We need a hydraulic lifting arm for our refuse trucks. It stands behind the cab and empties street containers from either side, with the driver working alone from the cab. Crews now leave the cab at every stop, and some containers stand behind parked cars. It must lift 2,500 kg at 2.5 m, 1,900 kg at 4 m and 1,500 kg at 5.5 m from its slewing centre, and slew at least 180°. It then carries the container over anything on the truck, up to 4 m, and opens its floor there.

The containers are fixed. On top is a mushroom head with two 15 mm discs, Ø200 below and Ø150 above, 95 mm apart. The lower disc is 2 m above the road. The floor opens when the discs are drawn 450 mm further apart. The truck is a 26-tonner that gives 100 l/min at 210 bar, and 24 V. Its subframe is 1,230 mm wide, with M16 bolts at 62 mm pitch along both sides, 1,150 mm above the road. Stowed, everything must stay within the legal 2.55 m width and 4 m height, and take at most 1.65 m of truck length. Keep it under 3.5 t with oil.

The driver has to see the container head and both sides of the truck. People must be able to stop the arm from either side. Safety functions should reach PL d, and neither a lost supply nor one wrong command may drop a container. We expect to build 60 a year and want the works cost below €65,000 each. Processes and suppliers are up to you.

## Design

**What the street asks of the arm**

The load at 5.5 m governs tilting. The tilt pin lies 55 mm behind the slewing centre, so 1,500 kg × 9.81 × 5.555 m = 82 kN m. Head and gripper, about 410 kg, add 22 kN m. Boom and extensions bring the total to an estimated 125 kN m. The 2,500 kg load governs the gripper, at 24.5 kN.

The truck sets the height. The feet hang about 350 mm above the road when retracted, which leaves 3.65 m for the whole arm.

**Reaching 5.5 m from under 4 m**

| Choice | Alternative | Why it loses |
|---|---|---|
| Telescopic boom | Two-link arm with an elbow | The shoulder is 1.46 m above the feet, so an upright link is at most 2.19 m. Two reach 4.4 m |
| Three extensions | Two | Even the two longest strokes give only 3.3 m: 5.3 m of reach, and an opened container 3.6 m above the road |
| Floor drive moves out of the gripper's mouth | Catches rise inside | After 500 mm, the 65 mm guides would reach 3,230 mm. The frame's top starts at 3,228 |
| S355 plate | S700 plate | Lighter, but the 3.5 t limit doesn't need it and the cost aim favours S355. Only the tubes need a stronger steel, S460MC |

The strokes are 1,200, 1,550 and 1,750 mm, 4.5 m in all. The main pin lies in front of the outer tube, whose tail runs down to 15 mm above the deck. That is how a boom with its mouth at 3,010 mm holds these strokes.

**A boom that bears in its corners**

The tubes measure 264 × 330 × 8, 228 × 294 × 10, 188 × 254 × 8 and 152 × 218 × 8 mm. At full stroke the last pair of pads is 373 mm apart between centres. With 2,500 kg at 2.5 m, load, head and gripper bend the third extension there with 28.5 kN × 1.61 m = 46 kN m. The cylinder pushes 255 mm behind the tube's centre, which adds 27.6 kN × 0.255 m = 7 kN m. The tube's section modulus is 311 cm³, so 53 kN m give about 170 MPa.

The tail pads then carry 53 / 0.373 = 142 kN between two corners, or 100 kN each along the diagonal. At the outer boom's mouth, with 1,500 kg at 5.5 m, it is about 125 kN. On a flat wall that would bend the plate. The PA6 pads therefore bear in the rounded corners, and the load enters both walls edgewise. Shims behind the mouth pads take up wear. On a corner 40 mm wide and 110 mm long, 125 kN make 28 MPa, so the PA6's creep has yet to be worked out.

Three 90/50 cylinders stand side by side behind the boom. Each pushes with 105 kN at 165 bar, against an estimated need of 70 kN. Their rod ends float between spherical washers, so the pads alone guide the boom.

**Tilting, turning and standing**

| Axis | Needs | Has |
|---|---|---|
| Tilt, 0–70° | about 125 kN m | 140 mm bore at 210 bar: 323 kN × 0.46 m = 149 kN m |
| Slew, 200° | 62,500 kg m² to 18°/s in 2 s: 9.8 kN m | 13 kN m rated, 17 peak |
| Levelling | keeps a hanging load plumb | 45 kN pull × 0.10 m = 4.5 kN m, relieved at 4.3 |
| Rotator | 500 kg m² to 35°/s in 1 s: 0.3 kN m | 1.5 kN m, ramped to 0.4 |
| Near leg; the far foot can't pull, so the truck's far wheels, about 1 m off centre, hold it down | (18.7 kN × 6.5 m + 22 kN × 2.05 m) / 2.15 m = 78 kN | 90 kN rated |

The tilt lever is only 0.29 m when upright, but the load then hangs close in. The slewing ring has 24 M16 bolts in each race. The inner circle sees 4 × 125 / (24 × 0.69) = 30 kN per bolt, well inside an M16's preload. A 7:1 gearbox and a 76:13 ring and pinion give 41:1. The 600 N m brake therefore holds almost 25 kN m at the turret.

Floor, rolled ring wall, top plate and ribs make the base one closed box from leg to leg.

**Holding a mushroom and opening its floor**

A funnel centres the head. Two jaws slide under the lower disc and two catches under the upper one. The slots are 28 mm high with 7 mm leads, so a 15 mm disc may sit 13 mm high or low.

The lower jaws ride on a carriage with two guide rods and two 50/30 cylinders. It moves 500 mm and closes the floor with 33 kN. Behind each shut lower jaw a spring shoots a Ø16 bolt. A separate valve draws it, and only when the load pins read no load. One wrong command therefore leaves the container held.

**Oil and signals across the joints**

Oil and data enter the turret through a rotary union with slip ring. Four 15 mm steel pipes climb the guard and each hose carrier. Three energy chains with 75 mm bend radius join them; as the boom leans, they lie down in troughs.

Seven cameras look out from both legs, the gripper's inside, the wrist and the rear of the head. A stop button on either side drops the dump valve through two relays in series. Holding valves and the slew brake then keep the load.

**Steelwork for sixty a year**

Sixty a year doesn't pay for castings or press tools. Nearly all structure is cut plate, folded where needed and welded. Bearing lands and pin eyes are machined after welding.

| Pieces | Material | Process |
|---|---|---|
| Base, turret, head, gripper frame | S355 | laser cut, folded, welded; lands and eyes machined |
| Boom tubes and the collars round their mouths | S460MC | two folded halves, seam welded over a mandrel |
| Wear pads | PA6 | milled |
| Main, tilt-foot and levelling-foot pins | hardened shaft steel | sawn, tapped, chromed |
| Tilt rod's Ø60 pin | 42CrMo4 | as above, but tempered right through: the thinnest pin under 323 kN |
| Jaws | 42CrMo4 | milled, lips hardened |
| Bushes | phosphor bronze | turned |
| Pipes | stainless steel 304 | bent |
| Covers, tank, bell | S355 sheet | cut, folded |
| Cylinders, ring, drives, valves, sensors | — | bought |

The first extension's 10 mm wall is too much for the brake at full length. Its last 360 mm are folded separately and butt-welded on. S460MC takes about a tenth more force than S355, which could be folded 1,987 mm long; here 1,787 mm remain. The 8 mm walls take less on the same die.

**Assembly and service**

1. Fit ring, legs and turret to the base, then drive and union from below. Close the deck in halves.
2. Nest the extensions. Fit shims, mouth pads and cylinders, the third cylinder first.
3. Pin boom and tilt cylinder to the turret.
4. Hang the carriers, complete with pipes and chains.
5. Build the gripper on the bench and pin its yoke to the head.
6. Fit tank, equipment box and lines; flush, calibrate and test at 125 % load.

Pads are greased from outside, and the mouth pads can be changed with the sections drawn out.

**Check against the brief**

| Target | Verdict |
|---|---|
| Load chart | Missed: the base corner lacks margin until strengthened (see below). Tilt and legs suffice by calculation, the tubes only barely and without fatigue; overload test to come |
| Slew 180° | Met: 200° |
| Clear 4 m with the floor open | Met: container body at 4.8 m, 1.5 m from the centre, which leaves 0.8 m for floor flaps that hang below it; the buyer must confirm their length |
| Disc at 2 m, out to 5.5 m | Met narrowly: the jaws come down to 1.96 m, so the legs may lift them by only 40 mm |
| Discs; 450 mm opening | Met: holes Ø208 and Ø166, slots 95 mm apart, 500 mm stroke; try on a real head first |
| Width 2.55 m, height 4 m | Met: 2.49 m and 3.97 m with the subframe at 1,150 mm; measure the empty truck, which rides highest |
| Length 1.65 m stowed | Met: 1.50 m |
| Subframe, oil, 24 V | Met: skirts 1,230 mm apart, M16 holes at 62 mm pitch; the extensions take 80 l/min of 100; all units run on 24 V |
| Mass 3.5 t | Estimate 2.65 t. The pieces add up to about 2.9 t dry, or 3.1 t with at most 0.2 t of oil: met on paper, so weigh the first one |
| View for the driver | Seven cameras fitted; to be tested. The cab's screen and controls aren't in the model yet |
| Stop from both sides | Met: a button on each leg beam |
| PL d, held load | Two-channel stop, holding valves, and a reach limit with two channels each for boom length and tilt; to be validated |
| €65,000 at 60 a year | Not costed; needs quotes before release. S355, cut plate and bought cylinders serve it |

Trade-offs, and what stays open:

- The stages run one after another, so 4.5 m takes 21 s.
- Leaning, the boom could reach 6.4 m. Only the controller stops it at 5.5 m. Beyond that the truck may tip, and a single sensor could fail unseen, so boom length and tilt are each read over two channels. If these disagree, or the length changes otherwise than commanded, as when the encoder's wire breaks, the arm stops. This limit must reach PL d, which has to be validated before release.
- The wrist has no cross pivot. The legs level the truck sideways, but not along its length. The buyer must name the steepest street; its side load on boom, jaws and slew drive then has to be calculated.
- One corner of the base is estimated at about 340 MPa, and the tubes' corners under the pads at up to 290. Both need strain gauges on the first arm. Lifting gear asks a margin of about 1.5 against yield. S355 would give the tubes only 1.2, and they nest 10 mm apart, which leaves no room for thicker walls. They are therefore of S460MC, with 460 / 290 = 1.59. That is only 6 % over, on an estimate, so a closer stress and fatigue calculation must precede release. The base, in S355, has only 1.04. That misses the need, and the 125 % test would overload it. Before any arm is tested or released, the base corner needs more plate, until it sees no more than 355 / 1.5 = 237 MPa. Which plates to thicken or add, and how their welds lead the load on, has to be worked out.
- A container's floor that jams under 2,500 kg could put about 610 MPa on the catches' lips, whose steel yields at about 650. A relief valve therefore holds the floor cylinders' opening side to 35 bar, or 14 kN. With load and carriage that makes 39 kN, or 19.5 kN on each lip. Even at its tip that gives 19.5 kN × 46 mm / 2,126 mm³ = 422 MPa. One needs a pull test. A stuck floor gets less push, so try that on the real head too.
- The truck's weight must hold about 79 kN m about the near foot. Test this with an empty truck.
- While slewing, the equipment box's shelf sweeps a radius of 0.77 m. At the far end of the slew it reaches 0.65 m toward the body; with the cooler's 0.98 m toward the cab that makes 1.63 m of the truck's 1.65 m. Another 10° of slew would make it 1.69 m.

The model doesn't have the stronger base corner yet.

design.py (build123d, millimetres) builds the pieces and their assembly, and ends with product, the parts list, where each made piece names the folder of its shop programs. Its other words: bodies: what moves as one, the first standing still; joins: how the copies of a body hold; joints: a tree, each at 0 in the pose drawn; stops: copies that meet at the end of a range; loops: pins that close a linkage; couples: gears, screws, belts and cables; cables: drawn only; order: each copy with the way it comes from, and how far; show: about six seconds of the product at work; stands: false if it is held, hung or bolted down; mounted: what a wall, door or bench holds; part_of: the larger machine; carries: the load of its use; yearly: how many are made in a year; spec: the ratings, loads, sizes and flows of such a product; drives: what moves each axis; tools: tool points with their payload; unit: two parts of one bought reducer or screw. Part 1 of 6:

FILE: design.py
"""Two-sided hydraulic container lifter for a refuse truck: slew, tilt, three extensions, levelling wrist, rotator, mushroom gripper, two legs."""
import math
from collections import defaultdict

from build123d import *


# ---- plate, sheet and fits
TIN, SKIN, THIN, LIGHT, WALL, STOUT, PLATE, CHEEK, HEAVY, SLAB, THICK, BLOCK = 2, 3, 4, 6, 8, 10, 12, 15, 20, 30, 40, 50
BEND = {TIN: 2, SKIN: 4, THIN: 5, LIGHT: 10, WALL: 16, PLATE: 20, CHEEK: 25}  # inside radius by thickness
PITCH = {3: 0.5, 4: 0.7, 6: 1, 8: 1.25, 10: 1.5, 12: 1.75, 16: 2, 20: 2.5}
CLEAR = {3: 3.4, 4: 4.5, 6: 6.6, 8: 9, 10: 11, 12: 13.5, 16: 17.5, 20: 22}
PIN_PLAY = 0.1  # in the eyes, which are bored in line after welding
END_PLAY, PIN_OUT = 1, 2  # at each side within a fork, and under a pin's cap
SEAT_PLAY = 0.4  # of a boss in its cut hole; the two bosses of a pin are welded on one mandrel, which sets their distance
PRESS = 0.08  # of a bush or plug in its seat
CAPS = {"Large": (100, 10, 16), "Medium": (72, 8, 12), "Small": (44, 7, 10)}  # at the pins' right ends: diameter, thickness, bolt
# At their left ends a keeper stops them turning: width, thickness, bolt, half the distance of the two bolts in the pin
KEEPERS = {"Large": (96, PLATE, 12, 17, 95), "Small": (40, LIGHT, 6, 7, 35)}
KEEPER_PAD_D = 35

# ---- base
BASE_X0, BASE_X1, BASE_Y = -655, 465, 627
FLOOR_Z, DECK_Z, SKIRT_Z = 855, 1055, 775
FLOOR_TOP, WEB_TOP = FLOOR_Z + HEAVY, DECK_Z - LIGHT
RAIL_Z = WEB_TOP - PLATE
WEB_INSET, WEB_Y = 20, 525
RIB_X, CROSS_X = (22, -203, -301), -466
BEAM_RIB_X = (-116, -8)  # behind the sides of the leg beams
WALL_D, WALL_WINDOW = 850, (90, 90, 30)  # inside the rolled wall round the slew ring, which takes the legs' moment
RIB_Y = WALL_D / 2 + PLATE
TOP_WINDOW_AT, TOP_WINDOW = (-375, 450), (110, 110, 25)  # over the base valve
DRAINS = [(400, -370), (400, 370), (-400, 370)]
WAY_Z, WAY_D = 950, 70  # hose ways through webs and ribs
CROSS_WAY_Y = (-490, -350, 350)
HAND_HOLE = 105
DECK_OPENING, DECK_SEAM = 760, 1  # the deck comes off in halves, past the turret
DECK_HOLES = [(415 - 69 * k, s * 590) for s in (-1, 1) for k in range(16)]
DECK_SCREWS = [spot for k, spot in enumerate(DECK_HOLES) if k % 16 % 3 == 0]
CHASSIS_HOLES = [(428 - 62 * k, 28) for k in range(18)]  # M16 bolts to the truck's subframe
ROOT_X0, ROOT_X1 = RIB_X[1], RIB_X[0] + PLATE
BASE_VALVE_AT, BASE_NODE_AT, BASE_SWITCH_AT, SOCKET_Y = (-375, -505), (-570, 170), (-570, 410), -150
REAR_WAY, RETURN_Y = (-560, -20), -440

# ---- legs
LEG_X, LEG_Y, LEG_STROKE = -56, 1150, 600
BEAM_Y, BEAM_Z, BEAM_W, BEAM_L = BASE_Y + HEAVY, 845, 120, 428
BEAM_ROOT_H, BEAM_TIP_H, BEAM_KNEE, BEAM_DROP = 175, 130, (328, 25), -30
BEAM_STOP, BEAM_CAMERA = (192, 80), (322, 85)
FLANGE_Y, FLANGE_Z, FLANGE_W, FLANGE_H = BEAM_Y + BEAM_L + HEAVY, 740, 180, 245
FLANGE_BOLTS = [(s * 72, 20 + 41 * k) for s in (-1, 1) for k in range(6)]
JACK_PORT_Z = 180
JACK_BOSS_TURN = 145  # the plug of its rod side
JACK_D, JACK_BORE, JACK_ROD, JACK_Z0, JACK_Z1 = 95, 80, 55, 114, 990
BALL_PLAY, BALL_POCKET = 0.4, 22  # the pocket holds grease
FOOT_D, FOOT_T, SOCKET_D, SOCKET_H, BALL_D, BALL_Z, BALL_SCREW_Z = 185, 16, 75, 66, 50, 40, 57

# ---- slew ring and drive
PILOT_H, PILOT_BORE, SPIGOT_D, SPIGOT_H, PILOT_PLAY = 7, 728, 660, 3, 0.2  # the ring's two lands are milled after welding, and leave these standing
SEAT_TOP = FLOOR_TOP + THICK - PILOT_H
# The seat is welded to the floor all round on both sides of its bolts: outside with a fillet of 10, which leaves 3 to the wall, and inside flush in a bevel.
SEAT_D, SEAT_BEVEL = 824, 8
RING_D, RING_BORE, RACEWAY, OUTER_CIRCLE, INNER_CIRCLE, RING_BOLTS = 820, 741, 740, 786, 690, 24
OUTER_H, INNER_H, INNER_RISE = 75, 80, 10
MODULE, RING_TEETH, PINION_TEETH, SHIFT, PLANETARY = 8, 76, 13, 0.4, 7
DRIVE_ANGLE, DRIVE_R = 150, MODULE * (RING_TEETH - PINION_TEETH) / 2
DRIVE_AT = (DRIVE_R * math.cos(math.radians(DRIVE_ANGLE)), DRIVE_R * math.sin(math.radians(DRIVE_ANGLE)))
DRIVE_NOSE, DRIVE_CIRCLE, DRIVE_FLANGE_T = 130, 190, 18
BRAKE_PORT, BRAKE_VALVE = (85, -135), (105, -205)  # out from the axis and height: the release port, and the face of the valve block on the motor
MOTOR_TURN = 30  # the valve block stands between two of the flange's bolts
SLEW, OVERRUN = (-5, 195), 1.5  # the stops of slew and rotator stand that far past their ranges
SLEW_STOP, SLEW_STOP_R = (90, 80), 125
UNION_D, UNION_CIRCLE, UNION_FLATS, UNION_HEAD, UNION_TOP = 130, 164, 90, 110, 1080
ENCODER_ANGLE, ENCODER_NOSE, ENCODER_CIRCLE = DRIVE_ANGLE - 32 * 360 / RING_TEETH, 130, 156  # its pinion meshes 32 teeth from the drive's
ENCODER_AT = (DRIVE_R * math.cos(math.radians(ENCODER_ANGLE)), DRIVE_R * math.sin(math.radians(ENCODER_ANGLE)))

# ---- tank
TANK_AT, TANK_W, TANK_D, TANK_H, TANK_CORNER = (-592, -936, 1115), 285, 557, 1167, (63, 50)
TANK_TOP = TANK_H - 36
LID_Y, LID_W, LID_L = 85, 220, 320
LID_SCREWS = [(x, y) for x in (-95, 0, 95) for y in (-145, 0, 145) if x or y]
LID_WAY = (LID_W - 60, LID_L - 60, 20)
LID_PORTS = [(20, -105 + 72 * k) for k in range(4)]
FILLER, DIP_HOLE = (-50, -185), (60, -225)
SPARE_PORT, GAUGE_X, GAUGE_Z = (-150, 68), -36, (865, 1063)
SUCTION = (-55, 68)  # on the truck's side
OIL_THREAD, OIL_PITCH, OIL_BORE, OIL_STUB = 47.8, 2.309, 38, 20  # the three large ports are G1 1/2, ISO 228; the valves' clear bore, and the length of their threads
PORT_D, SUCTION_D = 30, 56  # spigots of the welded bosses
PORT_PITCH = 1.5
PORT_H, SUCTION_H, GAUGE_H = 28, 30, 10
BAFFLE_Y, TANK_DRAIN, RAIN_HOLE_Y = 10, (-30, -110), -200
GASKET_T, GASKET_W, WASHER_T = 2, 9, 1.6  # the lid seats on washers, which hem the gasket in, and squeezes it by a fifth
FOOT_Y, FOOT_L, FOOT_OUT, FOOT_H, FOOT_RIB, FOOT_BAR_Z, FOOT_BOLT = 108, 215, 48, 170, 103, 55, (28, 52)
BRACKET_X0, BRACKET_X1, BRACKET_Z0, BRACKET_Z1, BRACKET_L = -690, -455, 850, 1040, 306
BRACKET_BOLTS = [(x, z) for x in (-625, -495) for z in (50, 150)]
COOLER_AT, FILTER_AT = (178, 450), (178, 800)  # the filter empties into the port behind it, under the oil's level
COOLER_POST = (25, 130)  # the fan draws through the room behind the core
FILTER_SOCKET = (46, 20)  # the check valve's spigot seals in it with an O-ring

# ---- turret
DISC_D, DISC_Z = 730, SEAT_TOP + INNER_RISE + INNER_H - SPIGOT_H
DISC_TOP = DISC_Z + SLAB
FORK_X, TURRET_X, KINK_Y, TURRET_BACK = 150, 200, -130, 185
TURRET_LOW, TURRET_HIGH, TURRET_STEP, STEP_R = 385, 545, 33, 22
TURRET_HEEL = (90, 130)  # the cheeks run out on the disc
PIVOT, RAM_FOOT, RAM_HEAD = (55, 1464), (-298, 1158), (10, 2772)  # y and z of the three pins
MAIN_PIN, FOOT_PIN, HEAD_PIN = 80, 70, 60
BOSS_SPIGOT, BOSS_RISE = 110, 15
OVAL_AT, OVAL, CHEEK_HOLE = (15, 175), (65, 140), (-232, 355, 17)
GUSSET_Y, GUSSET = (-45, 87, 167), (120, 170)
TOE_Z, TURRET_WALL_Y = 1078, -145
TURRET_WAY = (-92, 200)  # for the tilt hoses

# ---- equipment box
BOX_AT, BOX_W, BOX_D, BOX_H, BOX_RETURN, BOX_LIP = (-370, 290, 1370), 290, 340, 1070, 90, 55
BOX_BOLTS = [(x, y) for x in (-110, 20) for y in (-140, -85)]
BOX_WAY_AT, BOX_WAY = (-29, 45), (198, 190)  # the lines pass clear of its cut edges
HOSE_EYE_AT, HOSE_EYE = (-45, 236), (160, 96)  # in the shelf, behind the box
PEDESTAL_OUT, PEDESTAL_WAY, PEDESTAL_RIB_X = 270, (-105, 190, 140), -272
DOOR_SCREW_Y, DOOR_SCREWS = -135, (100, 505, 910)
PANEL_Y = 146
PANEL = {"Main valve": (-45, 290), "Controller": (-83, 625), "Camera switch": (18, 625), "Grease pump": (-45, 985)}
UPRIGHT = ("Main valve", "Controller", "Camera switch")
CASE_AT, CASE_L, CASE_W, CASE_H, CASE_WALL = (-45, 835), 190, 130, 56, 4  # the stop board's housing
CASE_EARS = [(s * 85, t * (CASE_W / 2 + 11)) for s in (-1, 1) for t in (-1, 1)]
CASE_SCREWS = [(s * (CASE_L / 2 - 7), t * (CASE_W / 2 - 7)) for s in (-1, 1) for t in (-1, 1)]
GLAND_X, GLAND_Z, GLAND_L = [25 * (k - 2.5) for k in range(6)], 25, 25  # each faces a terminal
BOARD_L, BOARD_W, BOARD_T, BOARD_Y, STANDOFF = 160, 100, 1.6, 6, 12
BOARD_HOLES = [(x, -45) for x in (-75, -25, 25, 75)] + [(x, 45) for x in (-75, 0, 75)]  # one beside each terminal

# ---- boom: width, depth, wall, bottom and top of the outer tube and of each extension
BOOM_Y, STROKES, TILT = 280, (1200, 1550, 1750), 70  # the pads stay 622, 475 and 373 apart
TUBE_R = 28  # outside
HEEL_L = 360  # the brake can't fold the first extension in one length: its hidden end is butt-welded on and ground flush
TUBES = [(264, 330, WALL, 1070, 3010), (228, 294, STOUT, 1078, 3225), (188, 254, WALL, 1090, 3335), (152, 218, WALL, 1102, 3557)]
COLLAR_T, COLLAR_H, LOW_COLLAR_Z, LOW_COLLAR_HOLES = (STOUT, WALL, STOUT), 100, 3018, [(11, 52, 45), (6, 72, 88)]
COLLAR_SIDE_HOLE = (11, 198, 3142)  # in the first collar: diameter, y and z
PAD_L, PAD_LEGS, PAD_R, PAD_CROWN = 110, (72, 36), 20, 2  # the sliding radius differs from the tube's by the crown
PAD_BACK, PAD_FLANK = 9, 9.4  # under the long and the short leg, in a gap of 10
SHIM = 1  # part of that, behind each mouth pad; shims of 0.5 to 2 set the play and take up wear
PAD_PLUG, PLUG_AT, PLUG_H, PLUG_LEAD = 22, 56, 6, 0.5
TAIL_RIM, TAIL_DRAIN, PAD_STOP, STOP_PLAY = 6, 40, (44, 25), 0.5  # a tail pad lies between the rim of the tail plate and a welded stop
# Steel pins, screwed through collar and shell, take the drag of a mouth pad and lead the grease to its face.
PAD_PIN_AT, PAD_PIN_Z, PAD_PIN_D, PAD_PIN_PITCH, PAD_PIN_L, PAD_PIN_HEAD = 60, (75, 35), 24, 1.5, 18, (30, 8)  # the first from the tube's inner corner
PAD_PIN_TIP, PAD_PIN_PLAY, PAD_FLOAT = (21, 7), 0.25, 1  # the pad's slots let it move across with its shim
OIL_HOLE_D, OIL_HOLE_DROP = 9, (122, 189)  # for a grease gun's nozzle: under the collars, and where the tail pads stand at full stroke
LUG_X = TUBES[0][0] / 2
BOOM_BOSS, BOOM_BOSS_L, BOOM_BOSS_X, BUSH_D, BUSH_FLANGE, GREASE_AT, GREASE_D = 116, 70, 165, 95, 3, 52, 4.5
HEAD_BOSS, HEAD_BOSS_L = 90, 48
FRONT_LINE = [(51, 1156), (43, 776), (20, 491), (-79, -34)]  # the front plate, from the main pin
GREASE_HOLES = [(0, 1825), (0, 1772)]
SHELF_Z, SHELF_LEG, SHELF_BACK = (2960, 3068, 3285, 3360), 150, 70  # undersides
RAM_Y, RAM_X = 535, (150, -140, 0)  # lanes of the extension cylinders
RAM_WAY, RAM_TAIL = (70, 80), (40, 50)  # the third barrel's way through the shelves, beside and before its axis; length and tip of the cone that leads it in
RAM_D, RAM_BORE, RAM_ROD, RAM_DEAD, RAM_FLANGE, RAM_FLANGE_T, RAM_BOLT, RAM_GLAND = 105, 90, 50, 170, 122, 25, 48, 80
# Each rod's tip floats in its shelf between two spherical washers, so that the pads alone guide the boom.
ROD_TIP, ROD_PITCH, ROD_FLOAT, ROD_PLAY, BALL_WASHER, ROD_HEAD, ROD_NUT = 36, 1.5, 7, 0.3, (80, 20), (60, 56), (55, 22)
RAM_BOLTS = [(s * RAM_BOLT, t * RAM_BOLT) for s in (-1, 1) for t in (-1, 1)]
SENSOR_AT, SENSOR_STEP, WIRE_AT = (340, 2620), 150, (-185, 300)
SHIELD_X, SHIELD_Y, SHIELD_Z = -208, 156, (2760, 3090)
ANTENNA_X, ANTENNA_Z = 86, 3100
ANTENNA = [(-453, 81), (-465, 34), (-288, -68), (-250, -40)]
ANTENNA_SCREWS = [(-425, 40), (-300, -35)]

# ---- tilt cylinder, 140/90
TILT_D, TILT_BORE, TILT_ROD, TILT_L, TILT_STROKE = 164, 140, 90, 905, 560
FOOT_EYE, HEAD_EYE = (104, 241), (92, 206)  # diameter and width of the cross tubes

# ---- guard and hose carriers: face, left edge, bottom and top; the arm that holds each
CARRIER_X, CARRIER_FLANGE = 490, 60
GUARD = (55, 240, 1480, 3015)
CARRIERS = [(190, 240, 1485, 3182, 100), (312, 293, 1765, 3365, 105), (440, 293, 2395, 3432, 118)]
FLANGE_HOLE_D, FLANGE_HOLE_Y = 9, 22  # for cable ties; their heights in the guard and in each carrier:
FLANGE_HOLES = [range(1505, 2600, 540), [*range(1498, 1600, 32), *range(1730, 2900, 540)], (2077, 2570, 3295), range(2695, 3200, 245)]
GUARD_TAIL_X, GUARD_TAIL_Z, GUARD_CHEEK, GUARD_CHEEK_TURN = 374, 1305, (165, 160), 24
WINDOW_X, WINDOW_Z, TALL_WINDOW_Z = (315, 400), (1810, 2200, 2400, 2795), 1990
STRAP_Z, STRAP_H, STRAP_END, STRAP_SCREW = (1728, 2637), 115, 470, (300, 29)
STRAP_SCREWS = [(STRAP_SCREW[0], z + s * STRAP_SCREW[1]) for z in STRAP_Z for s in (-1, 1)]
ARM_Z, ARM_H, ARM_D, ARM_L, ARM_WINDOW = (3067, 3285, 3395), 90, 50, (335, 376, 376), 108
ARM_SLOT = (30, 22, 10)  # in the short arm: from its root, length and width
# When the boom tilts, each carrier leans on a toe of its arm, which keeps its foot off the chain and the unions that it passes over
ARM_TOE, LONG_TOE = (70, 90), (187, 250, 10)  # width and length for the third carrier; width, length and corner radius for the two long ones
TOE_RELIEF_D = 15  # for the screw heads of the pipe clamp behind a long toe
TOE_LAP = (0, PLATE, 0)  # between arm and carrier: the second toe lies on its arm's back, the others hang under theirs
ARM_SCREWS = [(x, t * 12) for x in (-45, 58) for t in (-1, 1)]  # the outer two as near the flange as the window lets a driver come
PIPE_D, PIPE_WALL, PIPE_PITCH, PIPE_ROW, PIPE_BEND = 15, 1.5, 48, 18, 30  # for couplings 15 L, ISO 8434-1; a spanner of 27 turns between them
JOGGLE, JOGGLE_ANGLE, JOGGLE_STUB = 22, 25, 50  # sets a pipe's end off the sheet, for the spanner
LANE_X = 300  # the first pipe
MIDDLE_X = LANE_X + 1.5 * PIPE_PITCH  # the cables run here, two by two between the inner pipes, through clamps and chains
# Three energy chains carry four compact hoses DN 12 for 225 bar, which bend to 70, and the cables from carrier to carrier. As the boom leans, each lies down in a trough.
CHAIN, LOOP_R, CHAIN_END = (192, 42, 10, 4, 46), 75, 25  # width, height, side band, recess of the bars, pitch; bend; length of the end brackets
LOOP_Z = (1370, 1650, 2310)  # the centres of the bends
FITTING_GRIP, FITTING_L, FITTING_GAP = 18, 50, 5  # on the pipe, beyond it, and from there to the chain
PIPE_Z = (1525, *(z + CHAIN_END + FITTING_GAP + FITTING_L for z in LOOP_Z))
PIPE_TOP, PIPE_FALL, PIPE_STUB = (2900, 3170, 3320, 3200), (95, 130, 40, 0), 55
CHAIN_TOP = [top - fall - FITTING_L - FITTING_GAP for top, fall in zip(PIPE_TOP, PIPE_FALL[:3])]
TROUGH_Z, TROUGH_H, TROUGH_PLAY = (1570, 1620, 2300), 30, 2
CLAMP_H, CLAMP_SCREWS, CLAMP_WINDOW = 30, (PIPE_PITCH / 2, 2.5 * PIPE_PITCH), 20
CLAMP_TOP = 2 * PIPE_BEND - CHAIN[1] / 2 - TIN  # the troughs lie on the clamps' covers
CLAMP_Z = [*((*low, top - CHAIN_END / 2) for low, top in zip(((1900,), (1640,), (1950, 2420)), CHAIN_TOP)), (2590, 3060)]
HANGER_CHAIN_SCREWS, HANGER_SCREWS = [(s * 11, CHAIN_END / 2) for s in (-1, 1)], [(-30, 130), (-30, 150)]  # from the foot of a chain's moving leg
BULKHEAD_LEG, BULKHEAD_BAR, BULKHEAD_T, BULKHEAD_SCREWS = 130, 40, 50, [(290, 1322), (350, 1322)]
BULKHEAD_PORTS = [(258, 1322 + j * PIPE_PITCH) for j in range(4)]  # for the hoses, on its back

# ---- head, from the wrist pin
WRIST = (-860, 3503)
HEAD_X, HEAD_TOP, HEAD_BOTTOM, HEAD_TAIL = TUBES[3][0] / 2, 62, -160, 1305
LEVEL_FOOT, LEVEL_HEAD, LEVEL_PIN, LEVEL_STROKE = (465, -125), (80, -105), 30, 170
WRIST_KEY, LEVEL_KEY = 44, 35  # the screws that clock the two load pins in the yoke
# The head's floor is raised over the levelling cylinder. A clamp under it holds the lines to the wrist, and their slack lies beyond
HEAD_FLOOR = [(55, -26), (380, -26), (600, HEAD_BOTTOM + 5)]
LINE_CLAMP_Y, LINE_CLAMP_H, LINE_CLAMP_SCREWS = 150, 28, (-67, 67)
WRIST_HOSES = [(12, 55, -40), (12, 41, -40), (14, 26, -40), (14, 10, -40), (8, -3, -40)]  # diameter and place in the clamp
WRIST_CABLES = [(8 if k == 1 else 6, -14 - 9.5 * (k // 2), -35 - 10 * (k % 2)) for k in range(9)]
WRIST_PIN, WRIST_BOSS, WRIST_BUSH, WRIST_BOSS_X = 50, 80, 60, 95
NOSE_D, NOSE_WALL, COVER_POST_D = 114.3, 5, 22
TAIL_WAY = (1273, -23, 36, 80)
COVER_X, COVER_Z, COVER_FRONT, COVER_SKIRT, COVER_BACK = 217, 92, -85, 898, 990
COVER_HOLE, HEAD_HOLE = (861, -109), (452, -32, 22)
COVER_DEEP, COVER_FAR = 382, 430  # the right and the left skirt
COVER_POSTS = [(s * 55, y) for s in (-1, 1) for y in (80, 900)]
TAIL_COVER_L, TAIL_SCREWS = 305, [(0, 1070), (0, 1210)]
HEAD_VALVE_AT, HEAD_NODE_AT, HEAD_SWITCH_AT = (720, -30), (290, -5), (1030, -110)
REAR_HOOD_W, REAR_HOOD = 110, [(185, 26), (34, 117), (0, 52), (0, -3)]
REAR_HOOD_Z, REAR_HOOD_SCREWS = 3508, (22, 58)
REAR_HOOD_HOLE, REAR_HOOD_SIDE_HOLE = (64, 26, 14), (12, 14)  # in its sloping face: across, up and diameter
REAR_HOOD_WAY = (40, 31)

# ---- wrist
YOKE_X, YOKE_Z, YOKE_FRONT, YOKE_BACK, YOKE_SENSOR_Y = 98, -148, -124, 110, -100
HOOD_X, HOOD = 100, [(-85, 29), (-150, 36), (-198, -21), (-127, -92), (-127, -167)]
HOOD_SCREWS, HOOD_CAMERA_X, HOOD_LASER_X, AERIAL_AT = (-60, 60), -30, 25, (-165, -22)
SIDE_HOOD_AT, SIDE_HOOD_OUT, SIDE_HOOD_SCREW = (-70, -78), 62, (36, 14)
SIDE_CAMERA_AT, SIDE_CAMERA_Y, SIDE_CAMERA_AIM = (28, -137), -40, 60  # out from the cheek; they look past the bell's rim
SIDE_CAMERA_WAY = (-59, -121)
ROTATOR_D, ROTATOR_H, ROTATOR_CIRCLE, ROTATOR_BORE, WORM_Y, WORM_Z = 240, 87, 160, 90, 150, 62
TURN, WORM_X, TURN_STOP_Y = 110, 70, 103  # the stops meet the worm's housing
GRIPPER_TOP = WRIST[1] + YOKE_Z - HEAVY - ROTATOR_H

# ---- gripper
BELL_Z, BELL_H, BELL_Y, BELL_FRONT, BELL_X, BELL_SIDE, BELL_FLARE = 2505, 760, 185, 119, 243, 75, 80
BELL_SEAM = 1.6
BELL_WINDOW = (60, 98, 20)  # below the rim, height, width on each facet
CATCH_Z, CARRIAGE_Z, FLOOR_STROKE = 2645, 2550, 500
BELL_SCREWS = [(s * x, z) for s in (-1, 1) for x, z in ((45, GRIPPER_TOP - HEAVY / 2), (130, CATCH_Z + HEAVY / 2))]
POSTS, POST_D, POST_WALL = [(s * 150, t * 110) for s in (-1, 1) for t in (-1, 1)], 40, 4
GUIDES, GUIDE_D, GUIDE_L, SLEEVE_D, SLEEVE_BORE, SLEEVE_L = [(92, 138), (-92, -138)], 40, 650, 58, 48, 70
GUIDE_SOCKET, GUIDE_FIT = (56, 65), 0.05  # diameter and depth: it takes the rod's moment, and the bolt only keeps the rod in
SLEEVE_FLANGE, SLEEVE_GREASE_AT = 66, 25
FLOOR_RAM_Y, FLOOR_RAM_D, FLOOR_RAM_BOLT = 140, 60, 46
DISC_T = 15  # the container's mushroom head: discs of 200 and 150, 95 apart
JAW_R, CATCH_R, JAW_BACK, JAW_STROKE = 104, 83, 10, 55  # the open jaws stand back from the holes
# Welded seats carry the holes' walls up beside the jaws. A disc that is pushed sideways lands on them before it reaches the root of a jaw's slot
DISC_SEAT_Y, JAW_SEAT, CATCH_RIB = 40, (64, 106, 96), (85, 45, 101)  # their ends; the seat's sides and back; the rib's side, shoulder and back
FUNNEL_PLATES, FUNNEL_R, FUNNEL_L, FUNNEL_SLOPE, STOP_BRIDGE, STOP_CAMERA_Z = 8, 108, 62, 45, 110, 90
JAW_L, JAW_W, JAW_H, JAW_SLOT, JAW_DEPTH, JAW_LEAD, JAW_LEAD_ANGLE, JAW_ROOT = 85, 70, 55, 28, 46, 7, 30, 1.5  # slot and lead catch a rim 13 high or low
WAY_L, WAY_W, WAY_H = 85, 120, 65  # the jaw's guide
CHANNEL_W, CHANNEL_H = JAW_W + 1.6, JAW_H + 0.6
WAY_BOLTS = [(x, s * 48) for x in (18, 68) for s in (-1, 1)]
JAW_RAM_X, JAW_RAM_L, JAW_RAM_BOLTS = 95, 90, [(140, -22), (140, 22)]
JAW_RAM_KEY, JAW_RAM_KEY_X, JAW_RAM_KEY_PLAY = (14, 10), 115, 0.04  # a spigot in its sole takes the cylinder's thrust into a reamed hole
# Behind each shut jaw a spring shoots a bolt through the guide's wall; only oil from a valve of its own draws it back
LOCK_D, LOCK_HOLE, LOCK_PISTON, LOCK_STROKE, LOCK_PLAY, LOCK_W, LOCK_L, LOCK_BOLT = 16, 16.5, 22, 18, 2, 50, 70, 17
LOCK_X, LOCK_Y = JAW_L - JAW_STROKE + LOCK_PLAY + LOCK_D / 2, WAY_W / 2 + 1
LOCK_BOLTS = [(LOCK_X + s * LOCK_BOLT, LOCK_Y + LOCK_L / 2) for s in (-1, 1)]
# An energy chain stands on each side of the carriage and slides through a sleeve in the catch plate, which keeps it straight
JAW_CHAIN, JAW_CHAIN_R, JAW_CHAIN_AT = (44, 22, 4, 2, 25), 40, (213, 62)  # width, height, side band, recess of the bars, pitch; bend; the moving leg
JAW_CHAIN_Z, JAW_CHAIN_END = (2604, 2770), 36  # the feet of its moving and its fixed leg, and the length of its end links
CHAIN_SLEEVE = (30, 50, 2, 90)  # width, depth, wall and length
CHAIN_TAB, CHAIN_TAB_SCREWS, CHAIN_LUG = (50, 70), [(12, 43), (12, 61)], (18, 47)  # how far beside each leg the screws stand
STAY_X, STAY_H, GRIPPER_VALVE_X = 228, 170, -175

# ---- bought housings: length, width and height, the screws in their ears
EAR, EAR_T = 11, 6
HOUSINGS = {"Base valve": (140, 120, 120, 8), "Main valve": (400, 160, 130, 8), "Head valve": (260, 120, 100, 8), "Gripper valve": (130, 80, 90, 8),
            "Oil cooler": (340, 300, 100, 8), "Return filter": (200, 110, 100, 8), "Grease pump": (130, 110, 130, 8),
            "Controller": (170, 110, 45, 6), "Camera switch": (130, 60, 40, 6), "Field node": (180, 64, 40, 6), "Sensor box": (116, 60, 35, 6),
            "Inclinometer": (45, 40, 25, 6), "Wire encoder": (110, 130, 70, 6), "Truck socket": (50, 50, 40, 6)}
SOCKETS = {"Controller": 12, "Camera switch": 8, "Field node": 12, "Sensor box": 8}  # M12, in two rows, 28 or more apart
CLINCH = 8.7  # hole for a self-clinching nut M6, wherever sheet is too thin to tap
GROMMET, SLEEVE, SLEEVE_RIM = 18, 9, 1  # holes for grommets and for the flanged sleeves in the plastic hoods
GREASE_NIPPLE_D = 6  # thread, major diameter
GREASE_NIPPLE_DEEP = 5.5  # length of the thread
GREASE_NIPPLE_AF = 7  # hexagon, across flats
GREASE_NIPPLE_BODY = 3  # height of the hexagon
GREASE_NIPPLE_ANGLE = 0  # the head's lean from the thread's axis
GREASE_NIPPLE_Z = 3  # height at which the head's axis leaves the thread's
GREASE_NIPPLE_OUT = 0  # along the head's axis to its foot
GREASE_NIPPLE_HEAD = 6.5  # diameter of the head's bead, which the coupler grips
CAMERA_H, STOP_BOX, STOP_H, STOP_SCREWS = 38, 68, 53, [(-27, -27), (27, 27)]

UP, DOWN, LEFT, RIGHT, FORE, AFT = (0, 0, 1), (0, 0, -1), (-1, 0, 0), (1, 0, 0), (0, -1, 0), (0, 1, 0)
ON_BASE = (Align.CENTER, Align.CENTER, Align.MIN)


# ================================================================ sketches and features
def outline(points):
    """A polygon; a third number rounds that corner."""
    with BuildSketch(mode=Mode.PRIVATE) as shape:
        Polygon(*[p[:2] for p in points], align=None)
        for x, y, radius in (p for p in points if len(p) == 3):
            fillet(shape.vertices().sort_by_distance((x, y, 0))[0], radius)
    return shape.sketch


def rectangle(x0, x1, y0, y1, *radius):
    return [(x0, y0, *radius), (x1, y0, *radius), (x1, y1, *radius), (x0, y1, *radius)]


def octagon(front, y, x, side):
    return [(front, -y), (x, -side), (x, side), (front, y), (-front, y), (-x, side), (-x, -side), (-front, -y)]


def circle_of(d, count, start=0, about=(0, 0)):
    turns = [math.radians(start + 360 * k / count) for k in range(count)]
    return [(about[0] + d / 2 * math.cos(a), about[1] + d / 2 * math.sin(a)) for a in turns]


def shifted(spots, dx=0, dy=0):
    return [(x + dx, y + dy, *rest) for x, y, *rest in spots]


def strip(points, t, radius=None):
    """The section of a folded sheet: it lies to the left of the line through the points."""
    radius, line = radius or BEND[t], [Vector(*p) for p in points]
    lefts = [Vector(a.Y - b.Y, b.X - a.X).normalized() for a, b in zip(line, line[1:])]
    near, far = [points[0]], [tuple(line[0] + lefts[0] * t)[:2]]
    for corner, a, b in zip(line[1:], lefts, lefts[1:]):
        outside, inside = (radius + t, radius) if a.cross(b).Z > 0 else (radius, radius + t)
        near.append((corner.X, corner.Y, outside))
        far.append((*tuple(corner + (a + b) * (t / (1 + a.dot(b))))[:2], inside))
    return outline([*near, points[-1], tuple(line[-1] + lefts[-1] * t)[:2], *far[::-1]])


def plate(t, edge, holes=None, windows=None):
    """A flat piece. edge: corners, or a diameter; holes: {diameter: centres}; windows: {(width, height, corner radius): centres}."""
    with BuildPart() as piece:
        with BuildSketch():
            if isinstance(edge, list):
                add(outline(edge))
            else:
                Circle(edge / 2)
            for d, centres in (holes or {}).items():
                with Locations(*centres):
                    Circle(d / 2, mode=Mode.SUBTRACT)
            for size, centres in (windows or {}).items():
                with Locations(*centres):
                    RectangleRounded(*size, mode=Mode.SUBTRACT)
        extrude(amount=t)
    return piece.part


def folded(points, t, length, cuts=(), radius=None):
    """A folded section along z, less the cuts."""
    with BuildPart() as piece:
        extrude(strip(points, t, radius), amount=length, dir=UP)
        if cuts:
            add(list(cuts), mode=Mode.SUBTRACT)
    return piece.part


def turned(profile, cuts=()):
    """A round piece about z from its (diameter, z) corners."""
    with BuildPart(mode=Mode.PRIVATE) as piece:
        with BuildSketch(Plane.XZ):
            Polygon(*[(d / 2, z) for d, z in profile], align=None)
        revolve(axis=Axis.Z)
        if cuts:
            add(list(cuts), mode=Mode.SUBTRACT)
    return piece.part


def rod(start, way, d, length):
    return Solid.make_cylinder(d / 2, length, Plane(origin=start, z_dir=way))


def block(x0, x1, y0, y1, z0, z1):
    return Solid.make_box(x1 - x0, y1 - y0, z1 - z0, Plane(origin=(x0, y0, z0)))


def prism(points, place, depth):
    return Solid.extrude(outline(points).face(), (0, 0, depth)).moved(place)


def tapped(mouth, way, d, depth):
    """A blind tapped hole with its pilot and the drill's point."""
    core, end = d - PITCH[d], depth + 3 * PITCH[d]
    return turned([(0, 0), (d, 0), (d, depth), (core, depth), (core, end), (0, end + 0.3 * core)]).moved(facing(mouth, way))


def side(x, y=0, z=0):
    """Stands a piece across x: its x and y become y and z, and it grows toward +x."""
    return Plane(origin=(x, y, z), x_dir=AFT, z_dir=RIGHT).location


def front(y, x=0, z=0):
    """Stands a piece across y: its x and y become x and z, and it grows toward -y."""
    return Plane(origin=(x, y, z), x_dir=RIGHT, z_dir=FORE).location


def facing(point, way, along=None):
    return Plane(origin=point, x_dir=along or (RIGHT if abs(way[0]) < 0.9 else UP), z_dir=way).location


def boss(flange, rise, spigot, length, bore, cuts=()):
    """A flanged boss or bush, the flange at z = 0, with lead-ins."""
    edge = min(1, rise / 4)
    return turned([(bore + 2, 0), (flange - 2 * edge, 0), (flange, edge), (flange, rise), (spigot, rise), (spigot, length - 1), (spigot - 2, length),
                   (bore + 2, length), (bore, length - 1), (bore, 1)], cuts)


def keeper_bolts(size):
    return [(0, s * KEEPERS[size][3]) for s in (-1, 1)]


def pin(d, width, cap_size, keeper_size):
    """A length of ground shaft, tapped for its keeper and for its cap."""
    thread, bolt = CAPS[cap_size][2], KEEPERS[keeper_size][2]
    with BuildPart() as shaft:
        with Locations((0, 0, PIN_OUT / 2)):
            Cylinder(d / 2, width + PIN_OUT)
        add(tapped((0, 0, width / 2 + PIN_OUT), DOWN, thread, 2 * thread + 3), mode=Mode.SUBTRACT)
        add([tapped((x, y, -width / 2), UP, bolt, 2 * bolt + 2) for x, y in keeper_bolts(keeper_size)], mode=Mode.SUBTRACT)
    return shaft.part


def keeper(size):
    width, t, bolt, _, tail = KEEPERS[size]
    half = [(-width / 2, width / 2, width / 3), (width / 2, width / 2, width / 2), (tail + 1.7 * bolt, 1.5 * bolt, bolt)]
    return plate(t, [(x, -y, r) for x, y, r in half] + half[::-1], {CLEAR[bolt]: [*keeper_bolts(size), (tail, 0)]})


def hexagon(flats, z0, z1):
    with BuildSketch(Plane.XY.offset(z0), mode=Mode.PRIVATE) as six:
        RegularPolygon(flats / 2, 6, major_radius=False)
    return Solid.extrude(six.face(), (0, 0, z1 - z0))


def cap(d, t, thread):
    return turned([(CLEAR[thread], 0), (d, 0), (d, t - 1.5), (d - 3, t), (CLEAR[thread], t)])


def ears(name, at=(0, 0), across=False):
    """Where the screws of a bought housing go: two, or four on a wide one."""
    length, width = HOUSINGS[name][:2]
    spots = [(s * (length / 2 + EAR), y) for s in (-1, 1) for y in ((0,) if width < 135 else (25 - width / 2, width / 2 - 25))]
    return shifted([(-y, x) for x, y in spots] if across else spots, *at)


def teeth(count, root, tip, backlash):
    """An involute wheel with a tooth on +x; a negative backlash gives the gaps of an inner gear."""
    base = MODULE * count / 2 * math.cos(math.radians(20))
    involute = lambda r: math.tan(a := math.acos(min(1, base / r))) - a
    half = (MODULE * (math.pi / 2 + 2 * SHIFT * math.tan(math.radians(20))) - backlash) / (MODULE * count) + involute(MODULE * count / 2)
    low = max(root, base)
    point = lambda r, s: Vector(r, 0).rotate(Axis.Z, s * math.degrees(half - involute(r)))
    with BuildSketch(mode=Mode.PRIVATE) as tooth:
        with BuildLine():
            for s in (-1, 1):
                ThreePointArc(point(low, s), point((low + tip) / 2, s), point(tip, s))
            Line(point(tip, -1), point(tip, 1))
            Polyline(point(low, -1), point(root - 2, -1), point(root - 2, 1), point(low, 1))
        make_face()
    with BuildSketch(mode=Mode.PRIVATE) as wheel:
        Circle(root)
        with PolarLocations(0, count):
            add(tooth.sketch)
    return wheel.sketch


# ================================================================ base
def make_floor_plate():  # the gearbox's seat is bored after welding, from the ring's pilot
    return plate(HEAVY, rectangle(BASE_X0, BASE_X1, PLATE - BASE_Y, BASE_Y - PLATE),
                 {UNION_D + 3: [(0, 0)], 10: circle_of(UNION_CIRCLE, 4, 45), DRIVE_NOSE + PIN_PLAY: [DRIVE_AT], 12: circle_of(DRIVE_CIRCLE, 6, DRIVE_ANGLE + 30, DRIVE_AT),
                  28: circle_of(INNER_CIRCLE, RING_BOLTS) + DRAINS, WAY_D: [REAR_WAY], 8: ears("Base valve", BASE_VALVE_AT, True), ENCODER_NOSE + 2: [ENCODER_AT],
                  6: ears("Field node", BASE_NODE_AT, True) + ears("Camera switch", BASE_SWITCH_AT, True) + circle_of(ENCODER_CIRCLE, 4, ENCODER_ANGLE + 45, ENCODER_AT)},
                 {(90, 100, 15): [BASE_VALVE_AT]})


def make_ring_seat():
    land, pilot = THICK - PILOT_H, RING_BORE - PILOT_PLAY
    return turned([(PILOT_BORE + 2 * SEAT_BEVEL, 0), (SEAT_D, 0), (SEAT_D, land), (pilot, land), (pilot, THICK - 1), (pilot - 2, THICK), (PILOT_BORE, THICK), (PILOT_BORE, SEAT_BEVEL)],
                  [rod((x, y, 0), UP, 16, THICK) for x, y in circle_of(OUTER_CIRCLE, RING_BOLTS)])


def make_ring_wall():  # the window behind the hand hole leads to the ring's grease nipples
    width, height, corner = WALL_WINDOW
    with BuildPart() as wall:
        add(plate(RAIL_Z - FLOOR_TOP, WALL_D + 2 * PLATE, {WALL_D: [(0, 0)]}))
        for x in (WALL_D / 2 - PLATE, WALL_D / 2 + 2 * PLATE):
            with BuildSketch(Plane.YZ.offset(x)):
                with Locations((0, SEAT_TOP - FLOOR_TOP + 2 + height / 2)):
                    add(scale(outline(rectangle(-width / 2, width / 2, -height / 2, height / 2, corner)), (2 * x / (WALL_D + PLATE), 1, 1), mode=Mode.PRIVATE))
        loft(mode=Mode.SUBTRACT)
    return wall.part


def make_top_plate():  # with floor, wall and ribs it makes one deep box from leg to leg
    x, y = BASE_X1 - WEB_INSET - WALL, WEB_Y - WALL
    half = [(CROSS_X, WEB_Y), (ROOT_X1, WEB_Y), (ROOT_X1, y), (x, y, BEND[WALL] + 1)]
    return plate(PLATE, [(p[0], -p[1], *p[2:]) for p in half] + half[::-1], {WALL_D: [(0, 0)]}, {TOP_WINDOW: [(TOP_WINDOW_AT[0], s * TOP_WINDOW_AT[1]) for s in (-1, 1)]})


def make_slew_stop():
    return plate(SLAB, rectangle(0, SLEW_STOP[0], 0, SLEW_STOP[1]))


def make_skirt():
    return plate(PLATE, rectangle(BASE_X0, BASE_X1, 0, FLOOR_TOP - SKIRT_Z, 6), {CLEAR[16]: CHASSIS_HOLES})


def make_front_web():
    x = BASE_X1 - WEB_INSET
    return folded([(ROOT_X1, -WEB_Y), (x, -WEB_Y), (x, WEB_Y), (ROOT_X1, WEB_Y)], WALL, WEB_TOP - FLOOR_TOP,
                  [rod((x, 0, 83), LEFT, HAND_HOLE, WALL)])


def make_rear_web():
    x, z = BASE_X0 + WEB_INSET, WAY_Z - FLOOR_TOP
    holes = [(SOCKET_Y, z, 30), (RETURN_Y, z, WAY_D), *((y, z, 6) for y, _ in ears("Truck socket", (SOCKET_Y, 0)))]
    return folded([(CROSS_X, WEB_Y), (x, WEB_Y), (x, -WEB_Y), (CROSS_X, -WEB_Y)], WALL, WEB_TOP - FLOOR_TOP,
                  [rod((x, y, z), RIGHT, d, WALL) for y, z, d in holes])


def make_cross_web():
    return plate(PLATE, rectangle(-BASE_Y, BASE_Y, 0, RAIL_Z - FLOOR_TOP), {WAY_D: [(y, WAY_Z - FLOOR_TOP) for y in CROSS_WAY_Y]})


def base_rib(y):
    return plate(PLATE, rectangle(y - RIB_Y, BASE_Y - RIB_Y, 0, RAIL_Z - FLOOR_TOP), {WAY_D: [((BASE_Y - RIB_Y) / 2, WAY_Z - FLOOR_TOP)]})


def make_base_rib():
    return base_rib(RIB_Y)


def ring_wall_at(x):
    """Where a rib's face meets the ring wall."""
    return math.ceil(10 * math.sqrt(RIB_Y ** 2 - x ** 2)) / 10


def make_long_rib():
    return base_rib(ring_wall_at(BEAM_RIB_X[0] + PLATE))


def make_end_rib():
    return plate(PLATE, rectangle(ring_wall_at(RIB_X[0]) - RIB_Y, BASE_Y - RIB_Y, 0, RAIL_Z - FLOOR_TOP))


def make_deck_rail():
    return plate(PLATE, rectangle(BASE_X0, BASE_X1, 0, BASE_Y - WEB_Y), {8: [(x, y - WEB_Y) for x, y in DECK_SCREWS if y > 0]})


def deck(s):
    holes = {CLEAR[8]: DECK_HOLES, 26: [(310, 385)], 18: [(340, 430), (280, 495), (-540, -490)], 14: [(235, 455), (-500, -20), (-490, -400), (-595, -380)]}
    windows = {(14, 180, 6): [(410, -450), (410, 450)], (60, 26, 12): [(-600, 25), (-505, -190)], (16, 50, 7): [(-110, -480), (-620, -330)], (220, 10, 4): [(-340, -385)]}
    with BuildPart() as half:
        add(plate(LIGHT, rectangle(BASE_X0, BASE_X1, -BASE_Y, BASE_Y, 10), {DECK_OPENING: [(0, 0)], **holes}, windows))
        split(bisect_by=Plane(origin=(0, s * DECK_SEAM / 2, 0), z_dir=(0, s, 0)))
    return half.part


def make_near_deck():
    return deck(-1)


def make_far_deck():
    return deck(1)


def make_beam_root():
    return plate(HEAVY, rectangle(ROOT_X0, ROOT_X1, 0, WEB_TOP - SKIRT_Z),
                 {CLEAR[16]: [(x, z) for x, z in CHASSIS_HOLES if ROOT_X0 + 20 < x < ROOT_X1 - 20], WAY_D: [(LEG_X, WAY_Z - SKIRT_Z)]})


def make_beam_side():
    return plate(PLATE, [(0, 0), (*BEAM_KNEE, 80), (BEAM_L, BEAM_DROP), (BEAM_L, BEAM_TIP_H), (0, BEAM_ROOT_H)],
                 {4: shifted(STOP_SCREWS, *BEAM_STOP), 6: [BEAM_CAMERA]})


def make_beam_top():
    return folded([(BEAM_L, BEAM_TIP_H), (1.6, BEAM_ROOT_H)], CHEEK, BEAM_W - 2 * PLATE)


def make_beam_bottom():
    return folded([(1.2, 2), (BEAM_KNEE[0], BEAM_KNEE[1] + 2), (BEAM_L - 7.5, BEAM_DROP + 6)], CHEEK, BEAM_W - 2 * PLATE)


def make_beam_flange():
    return plate(HEAVY, rectangle(-FLANGE_W / 2, FLANGE_W / 2, 0, FLANGE_H, 8), {12: FLANGE_BOLTS, 60: [(0, JACK_PORT_Z)]})


def make_foot():
    seat, centre, floor = (BALL_D + BALL_PLAY) / 2, BALL_Z + BALL_PLAY / 2, BALL_Z - BALL_D / 2 - 1
    with BuildPart() as foot:
        add(turned([(0, 0), (FOOT_D - 2, 0), (FOOT_D, 1), (FOOT_D, 8), (FOOT_D - 30, FOOT_T), (SOCKET_D, FOOT_T), (SOCKET_D, SOCKET_H - 1), (SOCKET_D - 2, SOCKET_H),
                    (2 * seat + 2, SOCKET_H), (2 * seat, SOCKET_H - 1), (2 * seat, centre), (BALL_POCKET, centre), (BALL_POCKET, floor), (0, floor)]))
        with Locations((0, 0, centre)):
            Sphere(seat, arc_size2=0, align=None, mode=Mode.SUBTRACT)
        add(rod((-SOCKET_D, 0, BALL_SCREW_Z), RIGHT, 8, 2 * SOCKET_D), mode=Mode.SUBTRACT)
    return foot.part


# ================================================================ tank
TANK_X, TANK_Y = TANK_W / 2, TANK_D / 2
TANK_INSIDE = [(SKIN - TANK_X, SKIN - TANK_Y), (TANK_X - TANK_CORNER[0] - 2, SKIN - TANK_Y), (TANK_X - SKIN, TANK_CORNER[1] + 2 - TANK_Y),
               (TANK_X - SKIN, TANK_Y - SKIN), (SKIN - TANK_X, TANK_Y - SKIN, BEND[SKIN] + 1)]
TANK_BOLTS = [(TANK_AT[0] + s * (TANK_X + LIGHT + FOOT_BOLT[0]), TANK_AT[1] + FOOT_Y + t * FOOT_BOLT[1]) for s in (1, -1) for t in (-1, 1)]
BRACKET_Y = -BASE_Y - 2 * PLATE


def make_tank_pad():
    return plate(PLATE, rectangle(BASE_X0, CROSS_X + 22, -5, WEB_TOP - BRACKET_Z0), {12: BRACKET_BOLTS})


def make_bracket_back():
    return plate(PLATE, rectangle(BRACKET_X0, BRACKET_X1, 0, BRACKET_Z1 - BRACKET_Z0), {CLEAR[12]: BRACKET_BOLTS})


def make_bracket_side():
    return plate(WALL, [(0, 0), (0, BRACKET_Z1 - BRACKET_Z0), (-BRACKET_L, BRACKET_Z1 - BRACKET_Z0), (-BRACKET_L, 115), (-270, 115, 20), (-195, 15, 30), (-100, 0)])


def make_bracket_end():
    return plate(WALL, [(5, 0), (5, -75), (-213, -75), (-280, -30), (-280, 0)])


def make_bracket_top():
    reach, end = TANK_X + LIGHT + FOOT_OUT, BRACKET_Y - BRACKET_L - WALL - TANK_AT[1]
    y0, y1, back, near = FOOT_Y - FOOT_L / 2, FOOT_Y + FOOT_L / 2, BRACKET_Y + PLATE - TANK_AT[1], BRACKET_X1 + 5 - TANK_AT[0]
    half = [(near, end), (near, y0), (reach, y0), (reach, y1), (near, y1), (near, back)]
    return plate(PLATE, half + [(-x, y) for x, y in half[::-1]], {12: shifted(TANK_BOLTS, -TANK_AT[0], -TANK_AT[1])})


def make_tank_front():
    holes = [rod((TANK_X, *SPARE_PORT), LEFT, SUCTION_D + SEAT_PLAY, SKIN), *(rod((GAUGE_X, -TANK_Y, z), AFT, 16 + SEAT_PLAY, SKIN) for z in GAUGE_Z)]
    return folded([(-TANK_X, -TANK_Y), (TANK_X - TANK_CORNER[0], -TANK_Y), (TANK_X, TANK_CORNER[1] - TANK_Y), (TANK_X, TANK_Y)], SKIN, TANK_H, holes)


def make_tank_back():
    return folded([(TANK_X - SKIN, TANK_Y), (-TANK_X, TANK_Y), (-TANK_X, SKIN - TANK_Y)], SKIN, TANK_H,
                  [*(rod((-TANK_X, *spot), RIGHT, SUCTION_D + SEAT_PLAY, SKIN) for spot in (FILTER_AT, SUCTION)), rod((-TANK_X, RAIN_HOLE_Y, TANK_TOP + 7), RIGHT, 14, SKIN)])

def make_tank_bottom():
    return plate(THIN, TANK_INSIDE, {PORT_D + SEAT_PLAY: [TANK_DRAIN]})


def make_tank_baffle():  # parts the return from the suction side
    return plate(SKIN, rectangle(SKIN - TANK_X, TANK_X - SKIN, 0, 800), windows={(200, 60, 20): [(0, 60)]})


def make_tank_top():
    return plate(LIGHT, TANK_INSIDE, {PORT_D + SEAT_PLAY: [FILLER, DIP_HOLE]}, {LID_WAY: [(0, LID_Y)]})


def make_lid_frame():  # welded all round on the top, so that no screw hole leads into the tank
    return plate(PLATE, rectangle(-LID_W / 2, LID_W / 2, -LID_L / 2, LID_L / 2, 10), {6: LID_SCREWS}, {LID_WAY: [(0, 0)]})


def make_lid_gasket():
    x, y, radius = LID_WAY[0] / 2 + GASKET_W, LID_WAY[1] / 2 + GASKET_W, LID_WAY[2] + GASKET_W
    return plate(GASKET_T, rectangle(-x, x, -y, y, radius), windows={LID_WAY: [(0, 0)]})


def make_tank_lid():
    return plate(WALL, rectangle(-LID_W / 2, LID_W / 2, -LID_L / 2, LID_L / 2, 10), {CLEAR[6]: LID_SCREWS, PORT_D + SEAT_PLAY: LID_PORTS})


def make_tank_port():  # M20 x 1.5 port
    return turned([(20, 0), (43, 0), (45, 1), (45, PORT_H), (PORT_D, PORT_H), (PORT_D, PORT_H + 7), (PORT_D - 2, PORT_H + 8), (20, PORT_H + 8)])


def make_suction_port():  # G1 1/2, with a flat face for the sealing ring
    return boss(62, SUCTION_H, SUCTION_D, SUCTION_H + 8, OIL_THREAD)


def make_return_port():
    return make_suction_port()


def make_gauge_port():  # for the banjo bolts of a level gauge
    return turned([(10, 0), (23, 0), (24, 0.5), (24, GAUGE_H), (16, GAUGE_H), (16, GAUGE_H + 5.5), (15, GAUGE_H + 6), (10, GAUGE_H + 6)])


def make_foot_pad():
    return plate(LIGHT, rectangle(-FOOT_L / 2, FOOT_L / 2, 0, FOOT_H + WALL))


def make_foot_sole():
    return plate(WALL, rectangle(0, FOOT_OUT, -FOOT_L / 2, FOOT_L / 2), {CLEAR[12]: [(FOOT_BOLT[0], s * FOOT_BOLT[1]) for s in (-1, 1)]})


def make_foot_rib():
    return plate(WALL, [(0, 0), (FOOT_OUT - LIGHT, 0), (FOOT_OUT - LIGHT, 95), (8, FOOT_H - 8), (0, FOOT_H - 8)])


def make_foot_bar():
    return plate(LIGHT, rectangle(-FOOT_L / 2, FOOT_L / 2, 0, 40))


def make_cooler_rail():
    return plate(PLATE, rectangle(-170, 150, -18, 18))


def make_cooler_post():
    with BuildPart() as post:
        Cylinder(COOLER_POST[0] / 2, COOLER_POST[1], align=ON_BASE)
        add(tapped((0, 0, COOLER_POST[1]), DOWN, 8, 16), mode=Mode.SUBTRACT)
    return post.part


def make_filter_pad():
    return plate(PLATE, rectangle(-55, 55, -18, 18))


# ================================================================ turret and equipment box
PIVOT_X = BOOM_BOSS_X + BUSH_FLANGE + END_PLAY  # inner faces of the turret's main bosses
BOX_X, BOX_Y = BOX_W / 2, BOX_D / 2
PEDESTAL_Y, PEDESTAL_H = BOX_AT[1] - BOX_Y, BOX_AT[2] - PLATE - DISC_TOP


def make_turret_disc():
    spigot = SPIGOT_D - PILOT_PLAY
    return turned([(0, 0), (spigot - 2, 0), (spigot, 1), (spigot, SPIGOT_H), (DISC_D, SPIGOT_H), (DISC_D, SLAB), (0, SLAB)],
                  [*(rod((x, y, 0), UP, 16, SLAB) for x, y in circle_of(INNER_CIRCLE, RING_BOLTS)),
                   prism(rectangle(-UNION_FLATS / 2 - 1, UNION_FLATS / 2 + 1, -UNION_HEAD / 2 - 2, UNION_HEAD / 2 + 2, 25), HERE, SLAB)])  # the slot turns the rotary union


def make_right_cheek():
    kink_end, heel = KINK_Y + TURRET_X - FORK_X, TURRET_BACK + TURRET_HEEL[0]
    flank = [(-325, 0), (-325, 15), (-376, 70, 40), (-376, 175, 60), (-257, TURRET_LOW, 20), (KINK_Y - 20, TURRET_LOW), (KINK_Y - 20, TURRET_HIGH - 14), (kink_end + 25, TURRET_HIGH - 14),
             (TURRET_BACK, TURRET_HIGH + 8, 70), (TURRET_BACK, TURRET_HEEL[1], 150), (heel, PLATE), (heel, 0)]
    notch = [(-60, TURRET_LOW), (TURRET_STEP, TURRET_LOW, STEP_R), (TURRET_STEP, TURRET_HIGH), (-60, TURRET_HIGH)]  # room for the boom's lug
    with BuildPart() as cheek:
        extrude(strip([(FORK_X, -400), (FORK_X, KINK_Y), (TURRET_X, kink_end), (TURRET_X, heel + 10)], CHEEK), amount=TURRET_HIGH + 20, dir=UP)
        add(prism(flank, side(0), 2 * TURRET_X), mode=Mode.INTERSECT)
        add(prism(notch, Pos(FORK_X, KINK_Y) * Rot(0, 0, 45) * front(45), 90), mode=Mode.SUBTRACT)
        with BuildSketch(Plane.YZ):
            with Locations(*shifted([PIVOT, RAM_FOOT], 0, -DISC_TOP)):
                Circle((BOSS_SPIGOT + SEAT_PLAY) / 2)
            with Locations(OVAL_AT):
                SlotOverall(OVAL[1], OVAL[0], rotation=90)
            with Locations(CHEEK_HOLE[:2]):
                Circle(CHEEK_HOLE[2] / 2)
        extrude(amount=2 * TURRET_X, mode=Mode.SUBTRACT)
    return cheek.part


def make_left_cheek():
    return mirror(make_right_cheek(), Plane.YZ)


def make_turret_wall():
    return plate(PLATE, rectangle(CHEEK - FORK_X, FORK_X - CHEEK, 0, TURRET_LOW - 8), {WAY_D: [TURRET_WAY]})


def make_turret_toe():
    return plate(PLATE, rectangle(CHEEK - FORK_X, FORK_X - CHEEK, -62, 50))


def make_turret_gusset():
    return plate(PLATE, [(0, 0), (GUSSET[0], 0), (GUSSET[0], 12), (15, GUSSET[1]), (0, GUSSET[1])])


def make_main_boss():
    return boss(140, BOSS_RISE, BOSS_SPIGOT, TURRET_X + BOSS_RISE - PIVOT_X, MAIN_PIN + PIN_PLAY)
